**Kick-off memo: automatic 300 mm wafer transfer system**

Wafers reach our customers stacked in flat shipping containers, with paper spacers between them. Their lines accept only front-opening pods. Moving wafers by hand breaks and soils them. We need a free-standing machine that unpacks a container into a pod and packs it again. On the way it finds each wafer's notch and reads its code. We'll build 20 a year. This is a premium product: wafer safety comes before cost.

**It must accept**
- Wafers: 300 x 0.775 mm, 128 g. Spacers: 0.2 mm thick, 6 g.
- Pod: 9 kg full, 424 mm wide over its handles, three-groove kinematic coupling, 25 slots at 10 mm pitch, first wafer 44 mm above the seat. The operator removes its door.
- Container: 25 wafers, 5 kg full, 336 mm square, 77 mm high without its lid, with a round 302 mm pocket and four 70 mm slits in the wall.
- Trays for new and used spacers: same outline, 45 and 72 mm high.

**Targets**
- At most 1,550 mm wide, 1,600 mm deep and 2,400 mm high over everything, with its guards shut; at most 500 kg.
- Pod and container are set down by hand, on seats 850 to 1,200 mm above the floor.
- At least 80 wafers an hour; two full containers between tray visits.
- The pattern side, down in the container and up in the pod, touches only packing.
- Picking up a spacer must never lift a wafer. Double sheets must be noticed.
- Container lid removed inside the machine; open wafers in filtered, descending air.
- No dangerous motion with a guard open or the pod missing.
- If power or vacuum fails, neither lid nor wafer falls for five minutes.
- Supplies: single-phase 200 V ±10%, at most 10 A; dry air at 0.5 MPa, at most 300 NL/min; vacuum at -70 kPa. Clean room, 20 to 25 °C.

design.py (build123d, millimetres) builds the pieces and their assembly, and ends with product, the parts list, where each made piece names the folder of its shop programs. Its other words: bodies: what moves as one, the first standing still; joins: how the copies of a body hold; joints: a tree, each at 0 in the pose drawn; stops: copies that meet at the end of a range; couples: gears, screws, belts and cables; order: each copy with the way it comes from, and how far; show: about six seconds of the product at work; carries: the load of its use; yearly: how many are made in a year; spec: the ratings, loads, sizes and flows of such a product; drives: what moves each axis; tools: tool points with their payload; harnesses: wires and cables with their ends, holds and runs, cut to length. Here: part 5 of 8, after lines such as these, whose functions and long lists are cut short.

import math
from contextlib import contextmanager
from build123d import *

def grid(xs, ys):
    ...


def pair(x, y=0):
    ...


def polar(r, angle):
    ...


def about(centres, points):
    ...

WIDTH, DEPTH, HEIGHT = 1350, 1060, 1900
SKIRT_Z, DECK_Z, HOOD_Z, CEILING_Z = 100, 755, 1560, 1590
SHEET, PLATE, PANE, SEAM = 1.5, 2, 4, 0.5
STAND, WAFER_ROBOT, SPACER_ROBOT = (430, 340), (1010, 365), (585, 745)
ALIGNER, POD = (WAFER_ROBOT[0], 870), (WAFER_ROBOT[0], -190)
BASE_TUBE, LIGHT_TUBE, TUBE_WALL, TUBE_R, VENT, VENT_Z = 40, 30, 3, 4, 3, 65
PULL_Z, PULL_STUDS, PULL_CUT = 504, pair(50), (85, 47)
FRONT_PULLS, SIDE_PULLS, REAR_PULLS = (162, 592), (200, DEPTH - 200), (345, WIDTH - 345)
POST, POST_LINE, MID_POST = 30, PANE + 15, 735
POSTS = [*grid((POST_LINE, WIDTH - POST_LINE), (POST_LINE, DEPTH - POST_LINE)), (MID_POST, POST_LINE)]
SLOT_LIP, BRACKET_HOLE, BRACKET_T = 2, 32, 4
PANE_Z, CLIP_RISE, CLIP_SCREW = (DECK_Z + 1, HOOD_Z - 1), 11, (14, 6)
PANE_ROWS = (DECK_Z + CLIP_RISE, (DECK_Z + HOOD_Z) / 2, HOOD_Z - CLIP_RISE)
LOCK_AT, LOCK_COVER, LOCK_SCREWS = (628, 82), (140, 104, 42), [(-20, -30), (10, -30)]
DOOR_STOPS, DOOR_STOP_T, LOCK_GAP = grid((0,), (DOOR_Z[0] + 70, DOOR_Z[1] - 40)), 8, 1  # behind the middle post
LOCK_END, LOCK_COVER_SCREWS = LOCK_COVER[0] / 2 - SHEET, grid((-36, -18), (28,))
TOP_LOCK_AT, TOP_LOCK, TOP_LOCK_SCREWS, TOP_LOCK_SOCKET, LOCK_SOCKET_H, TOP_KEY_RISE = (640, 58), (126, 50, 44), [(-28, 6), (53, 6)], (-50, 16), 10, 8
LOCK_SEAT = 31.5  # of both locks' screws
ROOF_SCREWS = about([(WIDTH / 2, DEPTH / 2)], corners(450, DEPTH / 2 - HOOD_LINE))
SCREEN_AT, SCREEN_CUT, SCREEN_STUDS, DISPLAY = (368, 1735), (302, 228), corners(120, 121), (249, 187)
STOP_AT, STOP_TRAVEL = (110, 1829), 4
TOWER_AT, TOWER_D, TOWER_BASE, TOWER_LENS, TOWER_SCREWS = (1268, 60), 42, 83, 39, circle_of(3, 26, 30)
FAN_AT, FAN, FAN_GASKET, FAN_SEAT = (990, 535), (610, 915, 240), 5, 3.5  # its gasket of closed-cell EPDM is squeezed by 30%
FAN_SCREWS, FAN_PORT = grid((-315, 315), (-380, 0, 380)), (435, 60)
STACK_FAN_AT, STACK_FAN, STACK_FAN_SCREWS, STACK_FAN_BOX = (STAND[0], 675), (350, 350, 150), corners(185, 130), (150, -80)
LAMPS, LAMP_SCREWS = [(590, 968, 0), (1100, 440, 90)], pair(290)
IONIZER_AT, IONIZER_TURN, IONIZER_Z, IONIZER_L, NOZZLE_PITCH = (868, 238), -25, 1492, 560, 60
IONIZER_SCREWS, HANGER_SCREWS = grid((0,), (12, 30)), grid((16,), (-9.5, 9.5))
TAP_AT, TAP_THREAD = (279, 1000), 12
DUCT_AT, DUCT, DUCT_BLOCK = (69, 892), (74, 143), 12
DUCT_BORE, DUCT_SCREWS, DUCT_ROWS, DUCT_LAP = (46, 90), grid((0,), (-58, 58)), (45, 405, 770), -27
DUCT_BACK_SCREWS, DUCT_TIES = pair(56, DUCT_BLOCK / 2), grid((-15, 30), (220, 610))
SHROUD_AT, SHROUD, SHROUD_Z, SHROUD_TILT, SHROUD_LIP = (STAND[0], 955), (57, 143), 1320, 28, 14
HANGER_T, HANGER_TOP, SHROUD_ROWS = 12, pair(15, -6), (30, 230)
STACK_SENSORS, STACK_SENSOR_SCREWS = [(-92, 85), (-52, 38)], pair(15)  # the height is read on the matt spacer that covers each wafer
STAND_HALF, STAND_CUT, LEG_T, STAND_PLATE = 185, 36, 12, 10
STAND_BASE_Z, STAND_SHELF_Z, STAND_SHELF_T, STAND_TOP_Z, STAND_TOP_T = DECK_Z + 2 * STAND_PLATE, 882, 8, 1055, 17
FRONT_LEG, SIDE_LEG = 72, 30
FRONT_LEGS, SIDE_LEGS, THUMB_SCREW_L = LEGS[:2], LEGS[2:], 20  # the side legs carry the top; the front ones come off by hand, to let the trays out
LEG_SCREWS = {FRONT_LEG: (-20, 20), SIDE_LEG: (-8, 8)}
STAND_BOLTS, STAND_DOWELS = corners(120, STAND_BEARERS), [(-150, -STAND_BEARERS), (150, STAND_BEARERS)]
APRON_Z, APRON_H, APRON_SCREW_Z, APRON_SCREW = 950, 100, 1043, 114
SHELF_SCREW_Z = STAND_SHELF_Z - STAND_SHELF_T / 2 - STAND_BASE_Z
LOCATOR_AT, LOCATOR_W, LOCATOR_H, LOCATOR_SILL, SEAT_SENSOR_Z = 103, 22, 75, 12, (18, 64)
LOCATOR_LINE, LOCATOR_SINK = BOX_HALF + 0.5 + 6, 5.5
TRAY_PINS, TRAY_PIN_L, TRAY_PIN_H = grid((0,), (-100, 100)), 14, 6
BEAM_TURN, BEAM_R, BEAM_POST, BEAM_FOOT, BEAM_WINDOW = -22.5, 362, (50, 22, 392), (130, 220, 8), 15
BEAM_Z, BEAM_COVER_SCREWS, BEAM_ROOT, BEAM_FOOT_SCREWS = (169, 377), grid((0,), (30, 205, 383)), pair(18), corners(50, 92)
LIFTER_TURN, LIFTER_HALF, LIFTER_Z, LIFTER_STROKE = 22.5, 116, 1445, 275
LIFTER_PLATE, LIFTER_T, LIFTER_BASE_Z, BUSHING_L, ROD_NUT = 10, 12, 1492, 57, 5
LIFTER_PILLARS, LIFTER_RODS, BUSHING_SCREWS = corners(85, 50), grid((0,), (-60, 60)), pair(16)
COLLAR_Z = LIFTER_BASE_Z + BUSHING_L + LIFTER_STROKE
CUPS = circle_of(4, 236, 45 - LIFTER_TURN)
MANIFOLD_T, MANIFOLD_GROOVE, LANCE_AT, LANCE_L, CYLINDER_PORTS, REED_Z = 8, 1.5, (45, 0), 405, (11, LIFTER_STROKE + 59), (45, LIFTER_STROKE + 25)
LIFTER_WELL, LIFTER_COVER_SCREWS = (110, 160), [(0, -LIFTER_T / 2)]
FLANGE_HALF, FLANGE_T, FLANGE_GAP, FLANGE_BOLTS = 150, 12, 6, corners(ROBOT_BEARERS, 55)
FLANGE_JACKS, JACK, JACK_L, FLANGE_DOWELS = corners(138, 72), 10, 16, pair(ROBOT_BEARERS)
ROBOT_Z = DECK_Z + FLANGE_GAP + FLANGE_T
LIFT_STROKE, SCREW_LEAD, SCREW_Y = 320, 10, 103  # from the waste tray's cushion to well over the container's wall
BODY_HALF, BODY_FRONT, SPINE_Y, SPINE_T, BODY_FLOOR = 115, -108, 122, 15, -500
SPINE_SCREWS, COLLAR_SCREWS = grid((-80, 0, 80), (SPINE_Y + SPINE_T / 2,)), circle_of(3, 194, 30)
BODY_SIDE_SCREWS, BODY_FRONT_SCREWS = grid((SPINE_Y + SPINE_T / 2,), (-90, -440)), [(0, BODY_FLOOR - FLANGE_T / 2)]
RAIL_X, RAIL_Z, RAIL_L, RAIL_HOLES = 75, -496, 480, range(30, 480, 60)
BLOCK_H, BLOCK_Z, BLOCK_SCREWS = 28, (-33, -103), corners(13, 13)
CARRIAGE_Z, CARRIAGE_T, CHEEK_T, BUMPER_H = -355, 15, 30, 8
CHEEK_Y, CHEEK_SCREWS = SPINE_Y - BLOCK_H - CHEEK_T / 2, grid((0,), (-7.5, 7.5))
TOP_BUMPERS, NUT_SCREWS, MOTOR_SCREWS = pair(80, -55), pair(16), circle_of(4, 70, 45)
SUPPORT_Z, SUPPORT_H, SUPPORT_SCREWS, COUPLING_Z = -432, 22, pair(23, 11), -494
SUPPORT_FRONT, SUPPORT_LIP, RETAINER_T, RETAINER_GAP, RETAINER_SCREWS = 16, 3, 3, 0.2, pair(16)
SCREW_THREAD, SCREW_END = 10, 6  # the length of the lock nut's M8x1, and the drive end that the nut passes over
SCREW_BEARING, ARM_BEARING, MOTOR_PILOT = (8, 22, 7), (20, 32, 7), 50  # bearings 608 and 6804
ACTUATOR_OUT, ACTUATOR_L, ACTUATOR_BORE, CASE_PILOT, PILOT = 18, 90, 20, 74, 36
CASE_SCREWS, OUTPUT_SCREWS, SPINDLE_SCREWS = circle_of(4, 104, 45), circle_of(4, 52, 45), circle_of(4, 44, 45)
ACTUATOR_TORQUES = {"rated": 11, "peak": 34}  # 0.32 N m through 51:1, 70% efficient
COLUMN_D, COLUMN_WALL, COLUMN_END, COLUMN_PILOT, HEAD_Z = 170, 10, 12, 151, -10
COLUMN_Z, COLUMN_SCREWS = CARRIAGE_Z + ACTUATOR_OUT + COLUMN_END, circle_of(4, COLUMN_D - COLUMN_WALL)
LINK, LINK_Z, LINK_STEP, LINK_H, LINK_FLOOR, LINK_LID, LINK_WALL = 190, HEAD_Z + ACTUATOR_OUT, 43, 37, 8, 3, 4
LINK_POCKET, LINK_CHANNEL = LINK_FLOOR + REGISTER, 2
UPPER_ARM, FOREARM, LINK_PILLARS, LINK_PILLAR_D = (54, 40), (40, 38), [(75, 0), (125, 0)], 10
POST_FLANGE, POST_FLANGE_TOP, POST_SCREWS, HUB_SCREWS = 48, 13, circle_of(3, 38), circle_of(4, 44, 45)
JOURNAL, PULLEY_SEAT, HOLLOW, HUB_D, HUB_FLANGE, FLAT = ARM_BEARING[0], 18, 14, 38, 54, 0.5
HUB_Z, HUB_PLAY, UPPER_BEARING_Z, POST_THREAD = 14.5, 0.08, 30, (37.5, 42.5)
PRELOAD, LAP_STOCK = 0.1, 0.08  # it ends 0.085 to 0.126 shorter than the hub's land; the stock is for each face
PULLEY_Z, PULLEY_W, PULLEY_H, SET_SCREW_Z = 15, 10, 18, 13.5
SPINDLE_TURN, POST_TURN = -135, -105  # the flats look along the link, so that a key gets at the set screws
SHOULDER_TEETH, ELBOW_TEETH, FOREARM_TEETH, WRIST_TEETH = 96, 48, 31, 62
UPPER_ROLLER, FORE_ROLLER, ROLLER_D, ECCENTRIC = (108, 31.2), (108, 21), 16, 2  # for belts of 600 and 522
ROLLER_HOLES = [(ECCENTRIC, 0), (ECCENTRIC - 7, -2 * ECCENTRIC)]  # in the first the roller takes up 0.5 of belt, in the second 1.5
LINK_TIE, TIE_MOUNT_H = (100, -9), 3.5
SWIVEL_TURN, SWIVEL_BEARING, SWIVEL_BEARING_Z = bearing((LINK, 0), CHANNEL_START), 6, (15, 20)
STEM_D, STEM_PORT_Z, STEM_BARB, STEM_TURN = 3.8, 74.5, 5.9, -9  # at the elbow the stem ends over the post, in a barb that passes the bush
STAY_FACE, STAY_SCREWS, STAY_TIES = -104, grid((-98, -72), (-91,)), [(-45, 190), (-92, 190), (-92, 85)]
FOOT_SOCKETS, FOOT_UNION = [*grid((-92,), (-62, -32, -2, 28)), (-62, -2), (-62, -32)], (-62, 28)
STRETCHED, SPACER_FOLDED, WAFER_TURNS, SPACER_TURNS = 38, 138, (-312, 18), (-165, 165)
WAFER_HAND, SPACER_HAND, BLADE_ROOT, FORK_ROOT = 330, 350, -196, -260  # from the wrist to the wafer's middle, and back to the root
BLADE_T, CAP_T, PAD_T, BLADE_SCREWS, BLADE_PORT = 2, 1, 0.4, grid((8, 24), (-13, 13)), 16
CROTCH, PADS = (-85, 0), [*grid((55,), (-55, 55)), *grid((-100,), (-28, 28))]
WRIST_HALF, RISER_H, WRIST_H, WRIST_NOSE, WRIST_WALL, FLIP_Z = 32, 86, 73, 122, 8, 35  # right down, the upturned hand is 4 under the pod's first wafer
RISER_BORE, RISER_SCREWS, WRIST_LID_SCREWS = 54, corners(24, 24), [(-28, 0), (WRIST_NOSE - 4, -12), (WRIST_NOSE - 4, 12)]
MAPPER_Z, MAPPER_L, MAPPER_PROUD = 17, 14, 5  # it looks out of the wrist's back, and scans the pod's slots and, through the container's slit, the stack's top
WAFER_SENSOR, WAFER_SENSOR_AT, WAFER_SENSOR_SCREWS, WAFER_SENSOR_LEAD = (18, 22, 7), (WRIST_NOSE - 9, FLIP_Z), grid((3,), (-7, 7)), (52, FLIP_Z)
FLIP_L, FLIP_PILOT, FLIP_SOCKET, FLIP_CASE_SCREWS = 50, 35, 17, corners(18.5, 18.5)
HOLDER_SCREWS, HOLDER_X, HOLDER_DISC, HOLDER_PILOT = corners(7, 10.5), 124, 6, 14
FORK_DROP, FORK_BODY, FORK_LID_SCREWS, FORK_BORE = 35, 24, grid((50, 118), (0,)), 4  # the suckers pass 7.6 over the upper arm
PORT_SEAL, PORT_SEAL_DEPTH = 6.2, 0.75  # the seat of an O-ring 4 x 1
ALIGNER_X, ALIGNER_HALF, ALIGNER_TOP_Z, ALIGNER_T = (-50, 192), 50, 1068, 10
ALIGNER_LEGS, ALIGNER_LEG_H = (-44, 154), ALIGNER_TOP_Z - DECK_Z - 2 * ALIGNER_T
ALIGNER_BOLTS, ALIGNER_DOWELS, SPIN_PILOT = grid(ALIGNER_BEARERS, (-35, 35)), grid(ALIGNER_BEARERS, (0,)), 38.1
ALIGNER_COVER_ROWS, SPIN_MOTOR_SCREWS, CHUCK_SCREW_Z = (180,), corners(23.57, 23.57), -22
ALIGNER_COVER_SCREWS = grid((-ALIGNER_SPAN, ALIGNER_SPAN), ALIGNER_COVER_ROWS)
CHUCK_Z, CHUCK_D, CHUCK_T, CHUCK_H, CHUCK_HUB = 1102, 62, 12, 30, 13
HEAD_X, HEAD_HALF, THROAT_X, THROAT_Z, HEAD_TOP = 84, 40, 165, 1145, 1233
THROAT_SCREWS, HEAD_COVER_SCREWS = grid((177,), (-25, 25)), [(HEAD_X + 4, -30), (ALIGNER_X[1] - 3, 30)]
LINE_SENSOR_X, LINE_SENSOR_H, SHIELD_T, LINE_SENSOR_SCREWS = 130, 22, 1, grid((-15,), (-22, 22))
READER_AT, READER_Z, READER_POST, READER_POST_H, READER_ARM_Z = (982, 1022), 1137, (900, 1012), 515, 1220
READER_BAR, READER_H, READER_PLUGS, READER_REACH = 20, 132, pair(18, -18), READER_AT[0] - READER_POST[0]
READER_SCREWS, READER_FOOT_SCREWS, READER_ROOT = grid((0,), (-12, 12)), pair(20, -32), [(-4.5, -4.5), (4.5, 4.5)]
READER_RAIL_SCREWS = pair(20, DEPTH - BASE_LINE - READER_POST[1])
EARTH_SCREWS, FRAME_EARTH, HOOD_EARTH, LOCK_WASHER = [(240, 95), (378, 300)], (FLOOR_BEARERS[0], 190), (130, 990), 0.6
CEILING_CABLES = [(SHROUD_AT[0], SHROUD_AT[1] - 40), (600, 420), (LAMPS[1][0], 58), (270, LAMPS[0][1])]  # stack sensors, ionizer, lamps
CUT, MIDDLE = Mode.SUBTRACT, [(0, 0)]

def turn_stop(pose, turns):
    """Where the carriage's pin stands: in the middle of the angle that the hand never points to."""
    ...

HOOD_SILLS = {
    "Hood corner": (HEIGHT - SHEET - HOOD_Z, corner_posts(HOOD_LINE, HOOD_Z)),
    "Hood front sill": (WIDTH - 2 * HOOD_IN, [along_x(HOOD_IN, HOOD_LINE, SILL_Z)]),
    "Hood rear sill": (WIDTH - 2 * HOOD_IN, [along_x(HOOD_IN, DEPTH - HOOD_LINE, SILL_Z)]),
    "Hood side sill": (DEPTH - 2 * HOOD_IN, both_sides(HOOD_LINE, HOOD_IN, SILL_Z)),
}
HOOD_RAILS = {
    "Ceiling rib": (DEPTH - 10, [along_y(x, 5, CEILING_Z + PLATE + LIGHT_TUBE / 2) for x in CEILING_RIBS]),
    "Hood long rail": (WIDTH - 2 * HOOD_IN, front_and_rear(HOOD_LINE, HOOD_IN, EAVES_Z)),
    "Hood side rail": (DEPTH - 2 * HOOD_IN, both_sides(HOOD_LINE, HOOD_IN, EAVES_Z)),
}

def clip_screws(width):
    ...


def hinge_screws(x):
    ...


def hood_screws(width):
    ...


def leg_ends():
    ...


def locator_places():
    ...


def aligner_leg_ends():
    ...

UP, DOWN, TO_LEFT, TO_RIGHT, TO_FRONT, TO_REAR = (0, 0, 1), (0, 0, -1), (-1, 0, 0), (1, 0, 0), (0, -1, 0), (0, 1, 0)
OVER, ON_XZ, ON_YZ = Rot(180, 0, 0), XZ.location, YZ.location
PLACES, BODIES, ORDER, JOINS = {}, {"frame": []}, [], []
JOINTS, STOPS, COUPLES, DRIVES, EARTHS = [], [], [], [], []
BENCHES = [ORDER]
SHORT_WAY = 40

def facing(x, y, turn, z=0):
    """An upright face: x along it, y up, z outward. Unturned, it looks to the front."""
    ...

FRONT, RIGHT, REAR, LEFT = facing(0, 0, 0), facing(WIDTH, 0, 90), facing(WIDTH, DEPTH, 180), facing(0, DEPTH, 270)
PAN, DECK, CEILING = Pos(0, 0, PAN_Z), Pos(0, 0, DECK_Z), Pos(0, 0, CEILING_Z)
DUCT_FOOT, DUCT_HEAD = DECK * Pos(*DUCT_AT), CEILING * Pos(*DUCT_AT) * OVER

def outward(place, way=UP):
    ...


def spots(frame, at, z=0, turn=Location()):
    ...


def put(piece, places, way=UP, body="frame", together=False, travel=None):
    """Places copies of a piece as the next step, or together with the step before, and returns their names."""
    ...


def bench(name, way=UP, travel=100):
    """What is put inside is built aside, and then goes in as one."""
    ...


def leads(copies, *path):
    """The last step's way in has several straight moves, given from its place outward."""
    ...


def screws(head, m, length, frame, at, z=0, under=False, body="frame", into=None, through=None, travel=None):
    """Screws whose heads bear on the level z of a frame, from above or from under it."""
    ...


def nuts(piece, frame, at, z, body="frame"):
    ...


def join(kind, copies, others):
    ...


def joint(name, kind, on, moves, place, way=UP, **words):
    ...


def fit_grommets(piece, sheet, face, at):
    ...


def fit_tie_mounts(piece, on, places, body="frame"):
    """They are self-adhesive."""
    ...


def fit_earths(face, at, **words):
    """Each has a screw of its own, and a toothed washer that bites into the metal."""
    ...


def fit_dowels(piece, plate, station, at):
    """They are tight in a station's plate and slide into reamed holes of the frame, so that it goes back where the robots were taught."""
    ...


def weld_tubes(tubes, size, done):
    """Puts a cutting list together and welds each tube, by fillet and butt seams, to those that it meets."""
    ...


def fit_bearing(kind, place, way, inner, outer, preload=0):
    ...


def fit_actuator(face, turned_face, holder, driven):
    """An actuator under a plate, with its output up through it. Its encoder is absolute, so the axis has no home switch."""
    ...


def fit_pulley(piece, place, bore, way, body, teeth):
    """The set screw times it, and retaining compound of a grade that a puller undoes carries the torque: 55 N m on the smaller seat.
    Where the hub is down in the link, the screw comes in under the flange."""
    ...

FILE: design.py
def fit_lift(name, base, rise, aim, stop, sockets):
    spindle, carriage, column = (f"{name} {part}" for part in ("screw", "carriage", "column"))
    spine, axis, floor = base * Pos(0, SPINE_Y), base * Pos(0, SCREW_Y), base * Pos(0, 0, BODY_FLOOR)
    deck = base * Pos(0, 0, CARRIAGE_Z + rise)
    put("Robot spine", spine)
    put("Robot foot", floor, DOWN)
    screws("Cap", 6, 20, floor, SPINE_SCREWS[::2], 6.5 - FLANGE_T, under=True)
    put("Motor socket", spots(floor, FOOT_SOCKETS[:2], -FLANGE_T, OVER), DOWN)
    put("Signal socket", spots(floor, FOOT_SOCKETS[2:sockets], -FLANGE_T, OVER), DOWN)
    put("Robot union", spots(floor, [FOOT_UNION], -FLANGE_T, OVER), DOWN)
    rails = spots(spine, pair(RAIL_X), RAIL_Z)
    put("Lift rail", rails, TO_FRONT)
    for rail in rails:
        screws("Cap", 4, 20, rail * ON_XZ, grid((0,), RAIL_HOLES), 10.5)
    low_bumpers = put("Bumper", spots(floor, pair(RAIL_X, CHEEK_Y)))
    support = axis * Pos(0, 0, SUPPORT_Z)
    with bench(spindle, TO_FRONT):
        put("Screw support", support)
        fit_bearing("Screw", support, UP, spindle, "frame")
        put("Screw bearing spacer", support * Pos(0, 0, SCREW_BEARING[2]), body=spindle)
        put("Outer bearing spacer", support * Pos(0, 0, SCREW_BEARING[2]))
        fit_bearing("Screw", support * Pos(0, 0, SUPPORT_H - SCREW_BEARING[2]), UP, spindle, "frame")
        put("Bearing retainer", support * Pos(0, 0, SUPPORT_H))
        screws("Button", 3, 8, support, RETAINER_SCREWS, SUPPORT_H + RETAINER_T)
        screw = put("Ball screw", axis, body=spindle)
        nut = put("Ball nut", deck * Pos(0, SCREW_Y), body=carriage, together=True)
        put("Screw lock nut", support * OVER, DOWN, spindle)
    screws("Cap", 5, 45, support * ON_XZ, SUPPORT_SCREWS, SUPPORT_FRONT)
    coupling, motor = axis * Pos(0, 0, COUPLING_Z), axis * Pos(0, 0, BODY_FLOOR - FLANGE_T)
    put("Lift coupling", coupling, DOWN, spindle)
    lift_motor = put("Lift motor case", motor * Rot(0, 0, -90), DOWN) + put("Lift motor shaft", motor, body=spindle, together=True)
    screws("Cap", 4, 16, motor, MOTOR_SCREWS, -8, under=True)
    for z, shaft in ((6, 14), (30, SCREW_END)):
        screws("Set", 4, 8, coupling * ON_XZ, [(0, z)], shaft / 2 - FLAT + 8, body=spindle)
    put("Lift block", [deck * Pos(x, SPINE_Y, z) for x, z in grid((-RAIL_X, RAIL_X), BLOCK_Z)], body=carriage)
    places = spots(deck, pair(RAIL_X, CHEEK_Y))
    cheeks = put("Carriage cheek", places, TO_FRONT, carriage)
    for place in places:
        screws("Cap", 4, 35, place * ON_XZ, about(grid((0,), BLOCK_Z), BLOCK_SCREWS), CHEEK_T / 2, body=carriage)
    with bench(carriage):
        plate = put("Carriage", deck, body=carriage)
        join("press", put("Turn stop pin", deck * Pos(*stop, 5), body=carriage), plate)
        top_bumpers = put("Bumper", spots(deck, TOP_BUMPERS, CARRIAGE_T), body=carriage)
        turn_motor = fit_actuator(deck, deck * Rot(0, 0, aim), carriage, column)
        put("Loom hanger", deck * Pos(0, 0, -ACTUATOR_L), DOWN, carriage)
        screws("Button", 4, 8, deck, SPINDLE_SCREWS[:2], -ACTUATOR_L - SHEET, under=True, body=carriage)
    screws("Cap", 6, 25, deck, about(pair(RAIL_X, CHEEK_Y), CHEEK_SCREWS), CARRIAGE_T, body=carriage)
    nut_screws = screws("Cap", 4, 16, deck * Pos(0, SCREW_Y), NUT_SCREWS, -8, under=True, body=carriage)
    leads(nut_screws, (0, 0, -26), (0, -50, 0), (200, 0, 0))
    put("Loom stay", floor, TO_FRONT)
    screws("Button", 4, 8, floor, STAY_SCREWS, PLATE)
    with bench(f"{name} flange"):
        flange = put("Robot flange", base)
        fit_dowels("Robot dowel", flange, (base.position.X, base.position.Y), FLANGE_DOWELS)
        put("Set screw M10x16", spots(base, FLANGE_JACKS, DECK_Z + JACK_L - ROBOT_Z))
        join("press", fit_bearing("Screw", axis * Pos(0, 0, -FLANGE_T), DOWN, spindle, "frame"), flange)
    screws("Cap", 6, 20, base, SPINE_SCREWS, -6.5)
    put("Robot collar", base)
    screws("Flat", 4, 12, base, COLLAR_SCREWS, 6)

    lift = f"{name} lift"
    joint(lift, "slide", "frame", carriage, deck * Pos(RAIL_X, SPINE_Y - 8), range=[-rise, LIFT_STROKE - rise])
    joint(spindle, "hinge", "frame", spindle, support)
    STOPS.append({"joint": lift, "at": -rise, "between": [cheeks[0], low_bumpers[0]]})
    STOPS.append({"joint": lift, "at": LIFT_STROKE - rise, "between": top_bumpers[:1] + flange})
    COUPLES.append({"follows": spindle, "drive": lift, "ratio": -360 / SCREW_LEAD, "between": screw + nut, "unit": True})
    DRIVES.append({"joint": lift, "by": lift_motor, "rated": 360, "peak": 1080, "speed": 500, "brake": True})  # 0.64 N m on a lead of 10, 90% efficient
    DRIVES.append({"joint": f"{name} turn", "by": turn_motor, **ACTUATOR_TORQUES, "speed": 240})


def fit_link(link, post, level, body, stem, m, at):
    far = level * Pos(LINK, 0)
    with bench(body):
        shell, swivel = put(link, level, body=body), far * Rot(0, 0, SWIVEL_TURN)
        fit_tie_mounts("Tie mount", shell, spots(level, [LINK_TIE], LINK_POCKET), body)
        join("glue", put("Swivel body", swivel, body=body), shell)
        put(*stem, together=True)
        put(post, far * Rot(0, 0, POST_TURN), body=body)
        screws("Flat", 4, 12, far, POST_SCREWS, under=True, body=body)
    screws("Cap", m, 16, level, at, LINK_FLOOR, body=body)


def fill_link(link, level, shaft, next_level, next_joint, bodies, pulleys, teeth, roller):
    """The pulley that stands still on the shaft at a link's root, the next joint, the belt and its tensioner, and the cover."""
    last_body, body, next_body = bodies
    seat = Pos(level.position) * Rot(PLACES[shaft][-1].orientation) * Pos(0, 0, PULLEY_Z + PULLEY_W) * OVER
    standing = fit_pulley(pulleys[0], seat, PULLEY_SEAT, UP, last_body, teeth[0])
    if body == "wafer forearm":
        join("glue", put("Loom bush", seat * OVER, body=last_body), [f"{shaft}-1"])
    far, hub, width = level * Pos(LINK, 0), next_level * Pos(0, 0, -LINK_STEP), ARM_BEARING[2]
    with bench(f"{next_body} hub"):
        housing = put("Joint hub", hub, body=next_body)
        turning = fit_pulley(pulleys[1], hub * Pos(0, 0, PULLEY_Z), HUB_D, DOWN, next_body, teeth[1])
        join("press", fit_bearing("Arm", far * Pos(0, 0, HUB_Z), DOWN, body, next_body), housing)
        put("Arm bearing spacer", far * Pos(0, 0, HUB_Z + width), body=body)
        join("press", fit_bearing("Arm", far * Pos(0, 0, UPPER_BEARING_Z), UP, body, next_body, PRELOAD), housing)
    join("glue", standing, [f"{shaft}-{len(PLACES[shaft])}"])
    join("glue", turning, housing)
    put("Joint lock nut", far * Pos(0, 0, UPPER_BEARING_Z + width - PRELOAD), body=body)
    belt = put(f"{link} belt", level * Pos(0, 0, PULLEY_Z), body=body)
    BENCHES[-1][-1] = {"put": belt, "in_place": "wound"}
    axle, idler = level * Pos(*roller), f"{body} roller"
    put("Tension axle", axle, body=body)
    wheel = put("Tension roller", axle, body=idler, together=True)
    screws("Cap", 4, 25, axle, ROLLER_HOLES[:1], PULLEY_Z + PULLEY_W + 2, body=body)
    put(f"{link} cover", level * Pos(0, 0, LINK_H), body=body)
    screws("Flat", 3, 8, level, LINK_PILLARS, LINK_H + LINK_LID, body=body)
    joint(idler, "hinge", body, idler, axle * Pos(0, 0, PULLEY_Z))
    COUPLES.append({"follows": idler, "drive": next_joint, "between": wheel + turning, "belt": belt[0], "crossed": True})  # it runs on the belt's back
    return {"between": turning + standing, "belt": belt[0], "planet": True}  # a belt stage whose first pulley stands still, with the link as its carrier


def fit_column(name, turret, angle, turns):
    column = f"{name} column"
    floor, head = turret * Pos(0, 0, COLUMN_Z), turret * Pos(0, 0, HEAD_Z)
    with bench(column, travel=-COLUMN_Z + SHORT_WAY):
        put("Column", floor, body=column)
        put("Column floor", floor, DOWN, column)
        screws("Cap", 4, 16, floor, COLUMN_SCREWS, 4.5 - COLUMN_END, under=True, body=column)
    screws("Cap", 5, 20, floor, OUTPUT_SCREWS, body=column)
    with bench(f"{name} head"):
        put("Column top", head, body=column)
        motor = fit_actuator(head, head * Rot(0, 0, -angle), column, f"{name} upper arm")
        put("Shoulder spindle", head * Pos(0, 0, -ACTUATOR_L) * Rot(0, 0, SPINDLE_TURN), DOWN, column)
        hanger = head * Pos(0, 0, -ACTUATOR_L - 6)
        screws("Cap", 4, 16, hanger, SPINDLE_SCREWS[2:], under=True, body=column)
        put("Loom hanger", hanger, DOWN, column)
        screws("Cap", 4, 16, hanger, SPINDLE_SCREWS[:2], -SHEET, under=True, body=column)
    screws("Cap", 4, 16, head, COLUMN_SCREWS, COLUMN_END - 4.5, body=column)
    joint(f"{name} turn", "hinge", f"{name} carriage", column, floor, range=turns)
    DRIVES.append({"joint": f"{name} reach", "by": motor, **ACTUATOR_TORQUES, "speed": 120})  # 800 mm/s at the hand; its drive trips at 8 N m, which is 175 N in the first belt


def fit_arm(name, turret, angle, folded_angle):
    """Both links. Returns the wrist's frame, with x along the hand."""
    column, upper_arm, forearm, wrist = (f"{name} {part}" for part in ("column", "upper arm", "forearm", "wrist"))
    first = turret * Pos(0, 0, LINK_Z) * Rot(0, 0, -angle)
    second = first * Pos(LINK, 0, LINK_STEP) * Rot(0, 0, 2 * angle)
    third = second * Pos(LINK, 0, LINK_STEP) * Rot(0, 0, -angle)
    reach, elbow, back, out = f"{name} reach", f"{name} elbow", angle - folded_angle, angle - STRETCHED
    joint(reach, "hinge", column, upper_arm, first, range=[back, out])
    joint(elbow, "hinge", upper_arm, forearm, second, range=[-2 * out, -2 * back])
    joint(wrist, "hinge", forearm, wrist, third, range=[back, out])
    elbow_stem = ("Long swivel stem", second * Pos(0, 0, -LINK_STEP) * Rot(0, 0, STEM_TURN), UP, forearm)
    wrist_stem = ("Swivel stem", third * Pos(0, 0, -LINK_STEP), UP, wrist)
    fit_link("Upper arm", "Elbow post", first, upper_arm, elbow_stem, 5, OUTPUT_SCREWS)
    first_belt = fill_link("Upper arm", first, "Shoulder spindle", second, elbow, (column, upper_arm, forearm), ("Shoulder pulley", "Elbow pulley"), (SHOULDER_TEETH, ELBOW_TEETH), UPPER_ROLLER)
    fit_link("Forearm", "Wrist post", second, forearm, wrist_stem, 4, HUB_SCREWS)
    second_belt = fill_link("Forearm", second, "Elbow post", third, wrist, (upper_arm, forearm, wrist), ("Forearm pulley", "Wrist pulley"), (FOREARM_TEETH, WRIST_TEETH), FORE_ROLLER)
    COUPLES.append({"follows": elbow, "drive": reach, "ratio": -SHOULDER_TEETH / ELBOW_TEETH, **first_belt})
    COUPLES.append({"follows": wrist, "drive": elbow, "ratio": -FOREARM_TEETH / WRIST_TEETH, **second_belt})
    return third


def fit_flip_wrist(wrist):
    body, hand = "wafer wrist", "wafer hand"
    housing = wrist * Pos(0, 0, RISER_H)
    nose, holder = housing * Pos(WRIST_NOSE - WRIST_WALL, 0, FLIP_Z) * ON_YZ, housing * Pos(HOLDER_X, 0, FLIP_Z)
    blade = housing * Pos(WAFER_HAND, 0, FLIP_Z - (BLADE_T + CAP_T) / 2)
    put("Wrist riser", wrist, body=body)
    screws("Cap", 4, 16, wrist, HUB_SCREWS[:2], LINK_FLOOR, body=body)
    put("Loom hanger", wrist * Pos(0, 0, LINK_FLOOR) * OVER, body=body, travel=RISER_H)
    screws("Cap", 4, 16, wrist, HUB_SCREWS[2:], LINK_FLOOR + SHEET, body=body)
    put("Wrist housing", housing, body=body)
    screws("Cap", 4, 16, housing, RISER_SCREWS, LINK_FLOOR, body=body)
    back = housing * Rot(0, 0, 180) * ON_YZ * Pos(0, MAPPER_Z, WRIST_HALF)
    put("Mapping sensor", back * Pos(0, 0, MAPPER_PROUD), outward(back), body)
    put("Sensor nut", back, outward(back), body)
    flank = housing * ON_XZ * Pos(*WAFER_SENSOR_AT, -WRIST_HALF)
    put("Wafer sensor", flank, outward(flank, DOWN), body)
    screws("Cap", 3, 12, flank, WAFER_SENSOR_SCREWS, -WAFER_SENSOR[2], under=True, body=body)
    motor = put("Flip actuator case", nose, body=body) + put("Flip actuator output", nose, body=hand, together=True)
    leads(motor, outward(wrist, (-12, 0, 0)), (0, 0, WRIST_H))
    screws("Flat", 3, 12, nose, FLIP_CASE_SCREWS, WRIST_WALL, body=body)
    put("Straight fitting", nose * Pos(0, 0, -FLIP_L) * OVER, outward(nose, DOWN), body, travel=10)
    put("Wrist cover", housing * Pos(0, 0, WRIST_H), body=body)
    screws("Flat", 3, 8, housing, WRIST_LID_SCREWS, WRIST_H + LINK_LID, body=body)
    put("Holder seal", holder * ON_YZ * Pos(0, 0, -0.575), outward(nose), hand)
    put("Hand holder", holder, outward(nose), hand)
    screws("Cap", 3, 12, holder * ON_YZ, HOLDER_SCREWS, HOLDER_DISC, body=hand)
    put("Port seal", blade * Pos(BLADE_ROOT + BLADE_PORT, 0, BLADE_T + CAP_T + PORT_SEAL_DEPTH / 2), DOWN, hand)
    with bench("Bernoulli hand", outward(nose)):
        plate = put("Bernoulli blade", blade, body=hand)
        join("glue", put("Blade cap", blade * Pos(0, 0, BLADE_T), body=hand), plate)
        join("glue", put("Friction pad", spots(blade, PADS), DOWN, hand), plate)
    screws("Button", 3, 8, blade * Pos(BLADE_ROOT, 0), BLADE_SCREWS, under=True, body=hand)
    joint("flip", "hinge", body, hand, nose, range=[0, 180])
    DRIVES.append({"joint": "flip", "by": motor, "rated": 1.5, "peak": 3.3, "speed": 240})


def fit_fork(wrist):
    body, fork = "spacer wrist", wrist * Pos(SPACER_HAND, 0, -FORK_DROP - BLADE_T - CAP_T)
    port = wrist * Pos(SPACER_HAND + FORK_ROOT + BLADE_PORT, 0)
    with bench("spacer hand"):
        plate = put("Vacuum fork", fork, body=body)
        join("glue", put("Fork cap", fork * Pos(0, 0, BLADE_T), body=body), plate)
        put("Port seal", port * Pos(0, 0, PORT_SEAL_DEPTH / 2 - FORK_DROP), body=body)
        put("Fork bracket", wrist, body=body)
        screws("Button", 3, 8, fork * Pos(FORK_ROOT, 0), BLADE_SCREWS, under=True, body=body)
        put("Elbow fitting", port * Pos(0, 0, LINK_FLOOR) * Rot(0, 0, 190), body=body)
    screws("Cap", 4, 16, wrist, HUB_SCREWS, LINK_FLOOR, body=body)
    put("Fork cover", wrist * Pos(0, 0, FORK_BODY), body=body)
    screws("Flat", 3, 8, wrist, FORK_LID_SCREWS, FORK_BODY + LINK_LID, body=body)


def fit_robot(name, at, pose, turns, folded_angle, fit_hand, sockets):
    """Built with thread locker on every screw, threaded with its loom and run in on the bench; then lowered through the deck."""
    rise, aim, angle = pose
    base = Pos(*at, ROBOT_Z)
    turret = base * Pos(0, 0, rise) * Rot(0, 0, aim)
    with bench(f"{name} robot", travel=650):
        fit_lift(name, base, rise, aim, turn_stop(pose, turns), sockets)
        fit_column(name, turret, angle, turns)
        fit_hand(fit_arm(name, turret, angle, folded_angle))
        put("Robot cover", base, TO_FRONT)
        put("Robot right cover", base, TO_FRONT)
        screws("Button", 4, 8, base * ON_XZ, BODY_FRONT_SCREWS, SHEET - BODY_FRONT)
        for side in (-1, 1):
            screws("Button", 4, 8, base * ON_YZ, BODY_SIDE_SCREWS, side * (BODY_HALF + SHEET), under=side < 0)
    screws("Cap", 6, 20, base, FLANGE_BOLTS, -6.5, into="frame", through="deck")


def fit_tray_pins(plate, face):
    join("press", put("Tray pin", spots(face, TRAY_PINS, TRAY_PIN_H - TRAY_PIN_L)), plate)


def leg_places(legs):
    return [Pos(*STAND, STAND_BASE_Z) * Rot(0, 0, turn) * Pos(at, -face) for _, turn, at, face in legs]


def fit_stand():
    base, shelf, top = (Pos(*STAND, z) for z in (STAND_BASE_Z, STAND_SHELF_Z, STAND_TOP_Z))
    legs = leg_places(SIDE_LEGS)
    put("Stand foot", DECK * Pos(*STAND))
    with bench("stand"):
        plate = put("Stand base", base)
        fit_dowels("Stand dowel", plate, STAND, STAND_DOWELS)
        fit_tray_pins(plate, base)
        put("Stand side leg", legs)
        screws("Flat", 4, 20, base, leg_ends(), -STAND_PLATE, under=True)
    screws("Cap", 6, 25, base, STAND_BOLTS, -6.5, into="frame", through="deck")
    with bench("stand shelf"):
        fit_tray_pins(put("Stand shelf", shelf), shelf)
    for leg in legs:
        screws("Button", 4, 20, leg * ON_XZ, grid(LEG_SCREWS[SIDE_LEG], (SHELF_SCREW_Z,)))
    target = legs[0] * Pos(0, LEG_T, DECK_Z + BEAM_FOOT[2] + BEAM_Z[0] - STAND_BASE_Z) * Rot(-90, 0, 0)
    join("glue", put("Reflector", target, outward(target)), ["Stand side leg-1"])
    put("Stand top", top)
    screws("Cap", 4, 20, top, leg_ends(), -4.5)
    locators = [top * place for place in locator_places()]
    put("Locator", locators)
    for place in locators:
        screws("Cap", 4, 20, place, pair(LOCATOR_AT), LOCATOR_SINK - STAND_TOP_T, under=True)
    for place, turn in ((locators[0], 0), (locators[3], 180)):
        flank = place * Pos(0, -1) * Rot(0, 0, turn) * ON_YZ * Pos(0, 0, LOCATOR_AT + LOCATOR_W / 2)
        put("Seat sensor", spots(flank, grid((0,), SEAT_SENSOR_Z)), outward(flank))
        screws("Cap", 3, 16, flank, grid((0,), SEAT_SENSOR_Z), 7)
    aprons = Pos(*STAND, APRON_Z)
    put("Left apron", aprons, TO_LEFT)
    put("Right apron", aprons, TO_RIGHT)
    put("Front apron", aprons * ON_XZ * Pos(0, 0, STAND_HALF), TO_FRONT)
    for turn, at in ((0, (-APRON_SCREW, 0, APRON_SCREW)), (90, (0,)), (180, (-APRON_SCREW, APRON_SCREW)), (270, (0,))):
        screws("Button", 4, 8, facing(*STAND, turn), grid(at, (APRON_SCREW_Z,)), STAND_HALF)


def fit_beam_posts():
    """The high beam crosses the container from post to post; the low one skims the spacer tray from the right post."""
    w, d, _ = BEAM_POST
    for side, turn, sensors in (("left", BEAM_TURN, ["Beam sensor"]), ("right", BEAM_TURN + 180, ["Beam sensor", "Tray sensor"])):
        foot = DECK * Pos(*STAND) * Pos(*polar(-BEAM_R, turn))
        post = foot * Pos(0, 0, BEAM_FOOT[2]) * Rot(0, 0, turn)
        with bench(f"{side} beam post"):
            put("Beam foot", foot)
            put("Beam post", post)
            screws("Flat", 4, 16, post, BEAM_ROOT, -BEAM_FOOT[2], under=True)
            for piece, z in zip(sensors, BEAM_Z[::-1]):
                put("Sensor nut", post * ON_YZ * Pos(0, z, BEAM_WINDOW) * OVER, outward(post * ON_XZ))
                put(piece, post * ON_YZ * Pos(0, z, w / 2), outward(post * ON_YZ))
            for face in (post * ON_XZ, post * Rot(0, 0, 180) * ON_XZ):
                put("Beam cover", face * Pos(0, 0, d / 2), outward(face))
                screws("Button", 3, 8, face, BEAM_COVER_SCREWS, d / 2 + SHEET)
        screws("Flat", 4, 12, foot, BEAM_FOOT_SCREWS, BEAM_FOOT[2], into="deck")


def fit_aligner():
    foot, top, head, chuck = (Pos(*ALIGNER, z) for z in (DECK_Z, ALIGNER_TOP_Z, THROAT_Z, CHUCK_Z))
    with bench("aligner frame"):
        fit_dowels("Aligner dowel", put("Aligner foot", foot), ALIGNER, ALIGNER_DOWELS)
        put("Aligner leg", spots(foot, grid(ALIGNER_LEGS, (0,)), ALIGNER_T))
        screws("Flat", 4, 20, foot, aligner_leg_ends(), under=True)
        fit_tie_mounts("Large tie mount", ["Aligner leg-2"], [foot * Pos(ALIGNER_LEGS[1] - LEG_T / 2, 0, 150) * Rot(0, -90, 0)])
    screws("Cap", 6, 20, foot, ALIGNER_BOLTS, ALIGNER_T, into="frame", through="deck")
    with bench("aligner"):
        put("Aligner top", top)
        face = top * Pos(0, 0, -ALIGNER_T)
        motor = put("Spin motor case", face, DOWN) + put("Spin motor shaft", face, body="chuck", together=True)
        screws("Flat", 4, 16, top, SPIN_MOTOR_SCREWS)
        put("Port seal", chuck * Pos(0, 0, PORT_SEAL_DEPTH / 2 - CHUCK_T), body="chuck")
        put("Chuck", chuck, body="chuck")
        screws("Set", 4, 8, chuck * ON_YZ, [(0, CHUCK_SCREW_Z)], CHUCK_HUB - FLAT, body="chuck")
        column = put("Aligner column", top)
        screws("Cap", 5, 20, face, THROAT_SCREWS, under=True)
    screws("Flat", 4, 20, top, aligner_leg_ends())
    put("Line receiver", top * Pos(LINE_SENSOR_X, 0))
    screws("Cap", 4, 25, top * Pos(LINE_SENSOR_X, 0), LINE_SENSOR_SCREWS, LINE_SENSOR_H - 4.5)
    join("glue", put("Light shield", top * Pos(THROAT_X, 0) * ON_YZ), column)
    put("Aligner head", head)
    screws("Cap", 5, 20, head, THROAT_SCREWS, ALIGNER_T)
    put("Line emitter", head * Pos(LINE_SENSOR_X, 0, ALIGNER_T))
    screws("Cap", 4, 25, head * Pos(LINE_SENSOR_X, 0, ALIGNER_T), LINE_SENSOR_SCREWS, LINE_SENSOR_H - 4.5)
    put("Head cover", head)
    screws("Button", 3, 8, head, HEAD_COVER_SCREWS, HEAD_TOP - THROAT_Z)
    for turn in (0, 180):
        face = facing(ALIGNER[0] + sum(ALIGNER_LEGS) / 2, ALIGNER[1], turn, DECK_Z + ALIGNER_T) * Pos(0, 0, ALIGNER_HALF)
        put("Aligner cover", face, outward(face))
        screws("Button", 4, 8, face, ALIGNER_COVER_SCREWS, SHEET)
    joint("aligner", "hinge", "frame", "chuck", top)
    DRIVES.append({"joint": "aligner", "by": motor, "rated": 0.5, "peak": 0.8, "speed": 360})


def fit_reader():
    foot, arm, reader = DECK * Pos(*READER_POST), facing(READER_POST[0], READER_AT[1], 180, READER_ARM_Z), Pos(*READER_AT, READER_Z)
    with bench("reader"):
        put("Reader foot", foot)
        put("Reader post", foot * Pos(0, 0, ALIGNER_T))
        screws("Flat", 5, 20, foot, READER_ROOT, under=True)
        put("Reader arm", arm, TO_REAR)
        put("Code reader", reader, TO_FRONT)
        screws("Cap", 4, 12, arm, about(grid((0, -READER_REACH), (0,)), READER_SCREWS), 4)
        for piece, at in zip(("Reader power plug", "Reader data plug"), READER_PLUGS):
            put(piece, reader * Pos(*at, READER_H))
    screws("Cap", 5, 16, foot, READER_FOOT_SCREWS, ALIGNER_T, into="deck")
    screws("Cap", 5, 16, foot, READER_RAIL_SCREWS, ALIGNER_T, into="frame", through="deck")


def fit_door_switch():
    lock = DECK * Pos(*LOCK_AT)
    put("Door switch", lock)
    screws("Cap", 4, 35, lock, LOCK_SCREWS, LOCK_SEAT, into="deck")
    put("Switch cover", lock * Pos(0, 0, LOCK_COVER[2]) * OVER)
    screws("Button", 4, 8, lock * ON_YZ, LOCK_COVER_SCREWS, LOCK_COVER[0] / 2)


# Each pane: the face that it closes, the posts that it is screwed to, and that face's width if it has clips
PANES = [
    ("Left pane", LEFT, (POST_LINE, DEPTH - POST_LINE), DEPTH),
    ("Right pane", RIGHT, (POST_LINE, DEPTH - POST_LINE), DEPTH),
    ("Rear pane", REAR, (POST_LINE, WIDTH - POST_LINE), WIDTH),
    ("Port pane", FRONT, (MID_POST, WIDTH - POST_LINE), None),
    ("Hinge strip", FRONT, (POST_LINE,), None),
]


def bracket_places(z, turn=Location()):
    return [Pos(x, y, z) * Rot(0, 0, 0 if x == MID_POST else 90 if y == POST_LINE else 270) * Pos(POST / 2, 0) * turn for x, y in POSTS]


def fit_brackets(places, through):
    for place in places:
        put("Post bracket", place, outward(place * ON_YZ))
        screws("Button", 5, 12, place * ON_YZ, [(0, BRACKET_HOLE)], BRACKET_T, travel=70)
        screws("Button", 5, 12, place, [(BRACKET_HOLE, 0)], BRACKET_T, into="frame", through=through, travel=70)


def fit_posts():
    put("Post", spots(DECK, POSTS))
    seats = [place * ON_YZ * Pos(0, BRACKET_HOLE) for place in bracket_places(DECK_Z) + bracket_places(HOOD_Z, OVER)]
    seats += [seat for _, face, posts, _ in PANES for seat in spots(face, grid(posts, PANE_ROWS), -PANE)]
    behind = facing(MID_POST, POST_LINE + POST / 2, 180)
    put("Post nut M5", [seat * Pos(0, 0, -SLOT_LIP) for seat in seats + spots(behind, DOOR_STOPS)])
    put("Post nut M4", spots(FRONT, hinge_screws(POST_LINE), -PANE - SLOT_LIP), together=True)
    fit_brackets(bracket_places(DECK_Z), "deck")
    put("Door stop", spots(behind, DOOR_STOPS), TO_REAR)
    screws("Cap", 5, 16, behind, DOOR_STOPS, DOOR_STOP_T)


def fit_lifter():
    """The cylinder's nose and all screws that move go in with thread locker."""
    plate, base, top = (Pos(*STAND, z) * Rot(0, 0, LIFTER_TURN) for z in (LIFTER_Z, LIFTER_BASE_Z, CEILING_Z))
    put("Lifter top", top, DOWN)
    with bench("lid lifter", DOWN, 330):
        put("Lifter base", base)
        put("Lifter pillar", spots(base, LIFTER_PILLARS))
        screws("Cap", 6, 20, base, LIFTER_PILLARS, 6.5 - LIFTER_T, under=True)
        bushings = put("Ball bushing", spots(base, LIFTER_RODS))
        screws("Cap", 4, 16, base, about(LIFTER_RODS, BUSHING_SCREWS), 6)
        barrel = base * Rot(0, 0, 180)
        cylinder = put("Lid cylinder", barrel) + put("Lid cylinder rod", base, body="lifter", together=True)
        put("Speed controller", [barrel * ON_YZ * Pos(0, z, 17) * Rot(0, 0, turn) for z, turn in zip(CYLINDER_PORTS, (90, -90))], outward(barrel * ON_YZ), travel=10)
        put("Rod nut", plate * Pos(0, 0, LIFTER_PLATE), DOWN, "lifter")
        with bench("cup plate", DOWN):
            join("glue", put("Lifter plate", plate, body="lifter"), put("Cup manifold", plate * Pos(0, 0, LIFTER_PLATE), body="lifter"))
        nuts("Rod nut", plate, MIDDLE, ROD_NUT, "lifter")
        put("Guide rod", spots(plate, LIFTER_RODS, LIFTER_PLATE), body="lifter")
        screws("Cap", 6, 20, plate, LIFTER_RODS, under=True, body="lifter")
        put("Suction cup", spots(plate, CUPS), DOWN, "lifter")
        lance = plate * Pos(*LANCE_AT, LIFTER_PLATE + MANIFOLD_T)
        put("Vacuum lance", lance, body="lifter")
        put("Elbow fitting", lance * Pos(0, 0, LANCE_L) * Rot(0, 0, -90), body="lifter")
        places = spots(plate, LIFTER_RODS, COLLAR_Z - LIFTER_Z)
        collars = put("Stop collar", places, body="lifter")
        for place in places:
            screws("Set", 4, 5, place * ON_YZ, [(0, 6)], 11, body="lifter")
    screws("Cap", 6, 25, top, LIFTER_PILLARS, PLATE, through="ceiling")
    for half in (top, top * Rot(0, 0, 180)):
        put("Lifter cover", half, outward(half * Rot(0, 0, 45) * ON_YZ))
    for turn in range(0, 360, 90):
        screws("Button", 4, 8, top * Rot(0, 0, turn) * ON_YZ, LIFTER_COVER_SCREWS, LIFTER_HALF)
    joint("lid lifter", "slide", "frame", "lifter", base, DOWN, range=[0, LIFTER_STROKE])
    STOPS.append({"joint": "lid lifter", "at": 0, "between": cylinder[::-1]})
    STOPS.append({"joint": "lid lifter", "at": LIFTER_STROKE, "between": [collars[0], bushings[0]]})
    DRIVES.append({"joint": "lid lifter", "by": cylinder, "rated": 205, "peak": 205, "speed": 200, "brake": True})  # 0.5 MPa under the piston; the brake is a pilot check valve


def fit_stack_sensors():
    hanger = Pos(*SHROUD_AT, SHROUD_Z)
    wall = hanger * ON_YZ * Pos(0, 0, SHROUD[0] / 2)
    with bench("stack sensors", DOWN):
        join("weld", put("Sensor shroud", hanger), put("Shroud side", hanger, TO_REAR))
        for piece, at in zip(("Height sensor", "Colour sensor"), STACK_SENSORS):
            place = wall * Pos(*at, -SHEET) * Rot(0, 0, SHROUD_TILT)
            put(piece, place, TO_REAR)
            screws("Button", 3, 8, place, STACK_SENSOR_SCREWS, SHEET)
        put("Sensor hanger", hanger, TO_REAR)
        for side in (-1, 1):
            screws("Button", 3, 8, hanger * ON_YZ, grid((-HANGER_T / 2,), SHROUD_ROWS), side * SHROUD[0] / 2, under=side < 0)
    screws("Button", 5, 12, CEILING * Pos(*SHROUD_AT), HANGER_TOP, PLATE, through="ceiling")


def fit_ionizer():
    bar = Pos(*IONIZER_AT, IONIZER_Z) * Rot(0, 0, IONIZER_TURN)
    ends = [bar * Rot(0, 0, turn) * Pos(IONIZER_L / 2, 0) for turn in (0, 180)]
    with bench("ionizer", DOWN):
        put("Ionizer", bar)
        for end in ends:
            put("Ionizer hanger", end, outward(end * ON_YZ))
            screws("Button", 4, 8, end * ON_YZ, IONIZER_SCREWS, SHEET)
    for end in ends:
        screws("Button", 4, 6, end, HANGER_SCREWS, CEILING_Z - IONIZER_Z - SHEET, under=True, into="ceiling")


def fit_duct_block(place, host):
    put("Duct block", place, outward(place))
    screws("Cap", 5, 16, place, DUCT_SCREWS, DUCT_BLOCK, into=host)

def fit_duct():
    fit_duct_block(DUCT_FOOT, "deck")
    back = DUCT_FOOT * ON_YZ * Pos(0, 0, DUCT[0] / 2 - SHEET)
    fit_tie_mounts("Large tie mount", put("Duct", DUCT_FOOT), spots(back, DUCT_TIES, turn=OVER * Rot(0, 0, 90)))
    screws("Button", 4, 8, DUCT_FOOT * ON_YZ, DUCT_BACK_SCREWS, DUCT[0] / 2)


def fit_fan(unit, gasket, place, at):
    put(gasket, place)
    put(unit, place * Pos(0, 0, FAN_SEAT))
    screws("Button", 5, 12, place, at, FAN_SEAT + 3, into="ceiling")


def fit_hood():
    with bench("hood"):
        sills = weld_tubes(HOOD_SILLS, LIGHT_TUBE, {})
        ceiling = put("Ceiling", CEILING)
        join("weld", ceiling, [name for name in sills if "sill" in name])  # stitch seams
        weld_tubes(HOOD_RAILS, LIGHT_TUBE, sills)
        join("weld", ceiling, ["Ceiling rib-1", "Ceiling rib-2"])
        fit_grommets("Grommet", ceiling, CEILING * Pos(0, 0, PLATE), CEILING_CABLES)
        fit_earths(CEILING * Pos(0, 0, PLATE), [HOOD_EARTH], into="ceiling")
        fit_lifter()
        fit_stack_sensors()
        for x, y, turn in LAMPS:
            lamp = CEILING * Pos(x, y) * Rot(0, 0, turn)
            put("Light bar", lamp, DOWN)
            screws("Button", 4, 8, lamp, LAMP_SCREWS, -3, under=True, into="ceiling")
        fit_ionizer()
        put("Top door switch", CEILING * Pos(*TOP_LOCK_AT), DOWN)
        screws("Cap", 4, 35, CEILING * Pos(*TOP_LOCK_AT), TOP_LOCK_SCREWS, -LOCK_SEAT, under=True, into="ceiling")
        fit_duct_block(DUCT_HEAD, "ceiling")
        put("Pressure tap", CEILING * Pos(*TAP_AT), DOWN)
        put("Union nut", CEILING * Pos(*TAP_AT, PLATE))
        fit_fan("Fan filter unit", "Fan gasket", CEILING * Pos(*FAN_AT, PLATE), FAN_SCREWS)
        fit_fan("Stack fan unit", "Stack fan gasket", CEILING * Pos(*STACK_FAN_AT, PLATE) * Rot(0, 0, 90), STACK_FAN_SCREWS)
    fit_brackets(bracket_places(HOOD_Z, OVER), None)


def close_duct():
    screws("Button", 4, 8, DUCT_HEAD * ON_YZ, DUCT_BACK_SCREWS, DUCT[0] / 2)
    put("Duct cover", DUCT_FOOT, TO_LEFT)
    for side in (-1, 1):
        screws("Button", 3, 8, DUCT_FOOT * ON_XZ, grid((DUCT_LAP,), DUCT_ROWS), side * (DUCT[1] / 2 + SHEET), under=side < 0)


def fit_hood_covers():
    tower = Pos(*TOWER_AT, HEIGHT)
    with bench("roof"):
        put("Roof", Pos(0, 0, HEIGHT))
        put("Tower base", tower)
        for k, tier in enumerate(("Green lens", "Amber lens", "Red lens", "Tower buzzer")):
            put(tier, tower * Pos(0, 0, TOWER_BASE + k * TOWER_LENS), together=True)
        screws("Button", 3, 8, tower, TOWER_SCREWS, -SHEET, under=True)
    screws("Button", 5, 8, Location(), ROOF_SCREWS, HEIGHT, into="frame")
    screen, stop = FRONT * Pos(*SCREEN_AT), FRONT * Pos(*STOP_AT)
    with bench("hood front", TO_FRONT):
        put("Hood front", FRONT)
        put("Touch screen", screen, TO_FRONT)
        put("Display", screen, together=True)
        nuts("Nut M4", screen, SCREEN_STUDS, -SHEET)
        put("Stop guard", stop, TO_FRONT)
        switch = put("Stop switch", stop, TO_FRONT) + put("Stop button", stop, body="stop button", together=True)
        nuts("Stop nut", stop, MIDDLE, -SHEET)
    put("Hood rear", REAR, TO_REAR)
    put("Hood side", LEFT, TO_LEFT)
    put("Hood side", RIGHT, TO_RIGHT)
    for face, width in ((FRONT, WIDTH), (REAR, WIDTH), (LEFT, DEPTH), (RIGHT, DEPTH)):
        screws("Button", 5, 8, face, hood_screws(width), into="frame")
    joint("emergency stop", "slide", "frame", "stop button", stop, DOWN, range=[0, STOP_TRAVEL], holds_by=switch)
    STOPS.extend({"joint": "emergency stop", "at": end, "between": switch} for end in (0, STOP_TRAVEL))


def fit_pulls(face, at, t):
    put("Flush pull", spots(face, at), outward(face))
    nuts("Nut M3", face, about(at, PULL_STUDS), -t)


def fit_panes():
    for piece, face, posts, width in PANES:
        for z, turn, through in ((DECK_Z, 0, "deck"), (HOOD_Z, 180, None)) if width else ():
            clip = face * Pos(width / 2, z, -PANE) * Rot(0, 0, turn) * Rot(-90, 0, 0)
            put("Pane clip", clip, outward(face))
            screws("Button", 5, 12, clip, pair(*CLIP_SCREW), BRACKET_T, into="frame", through=through)
        if face is LEFT:
            with bench("left pane", TO_LEFT):
                put(piece, face)
                fit_pulls(face, grid(SIDE_PULLS, PANE_ROWS[1:2]), PANE)
        else:
            put(piece, face, outward(face))
        screws("Button", 5, 12, face, grid(posts, PANE_ROWS) + (clip_screws(width) if width else []))
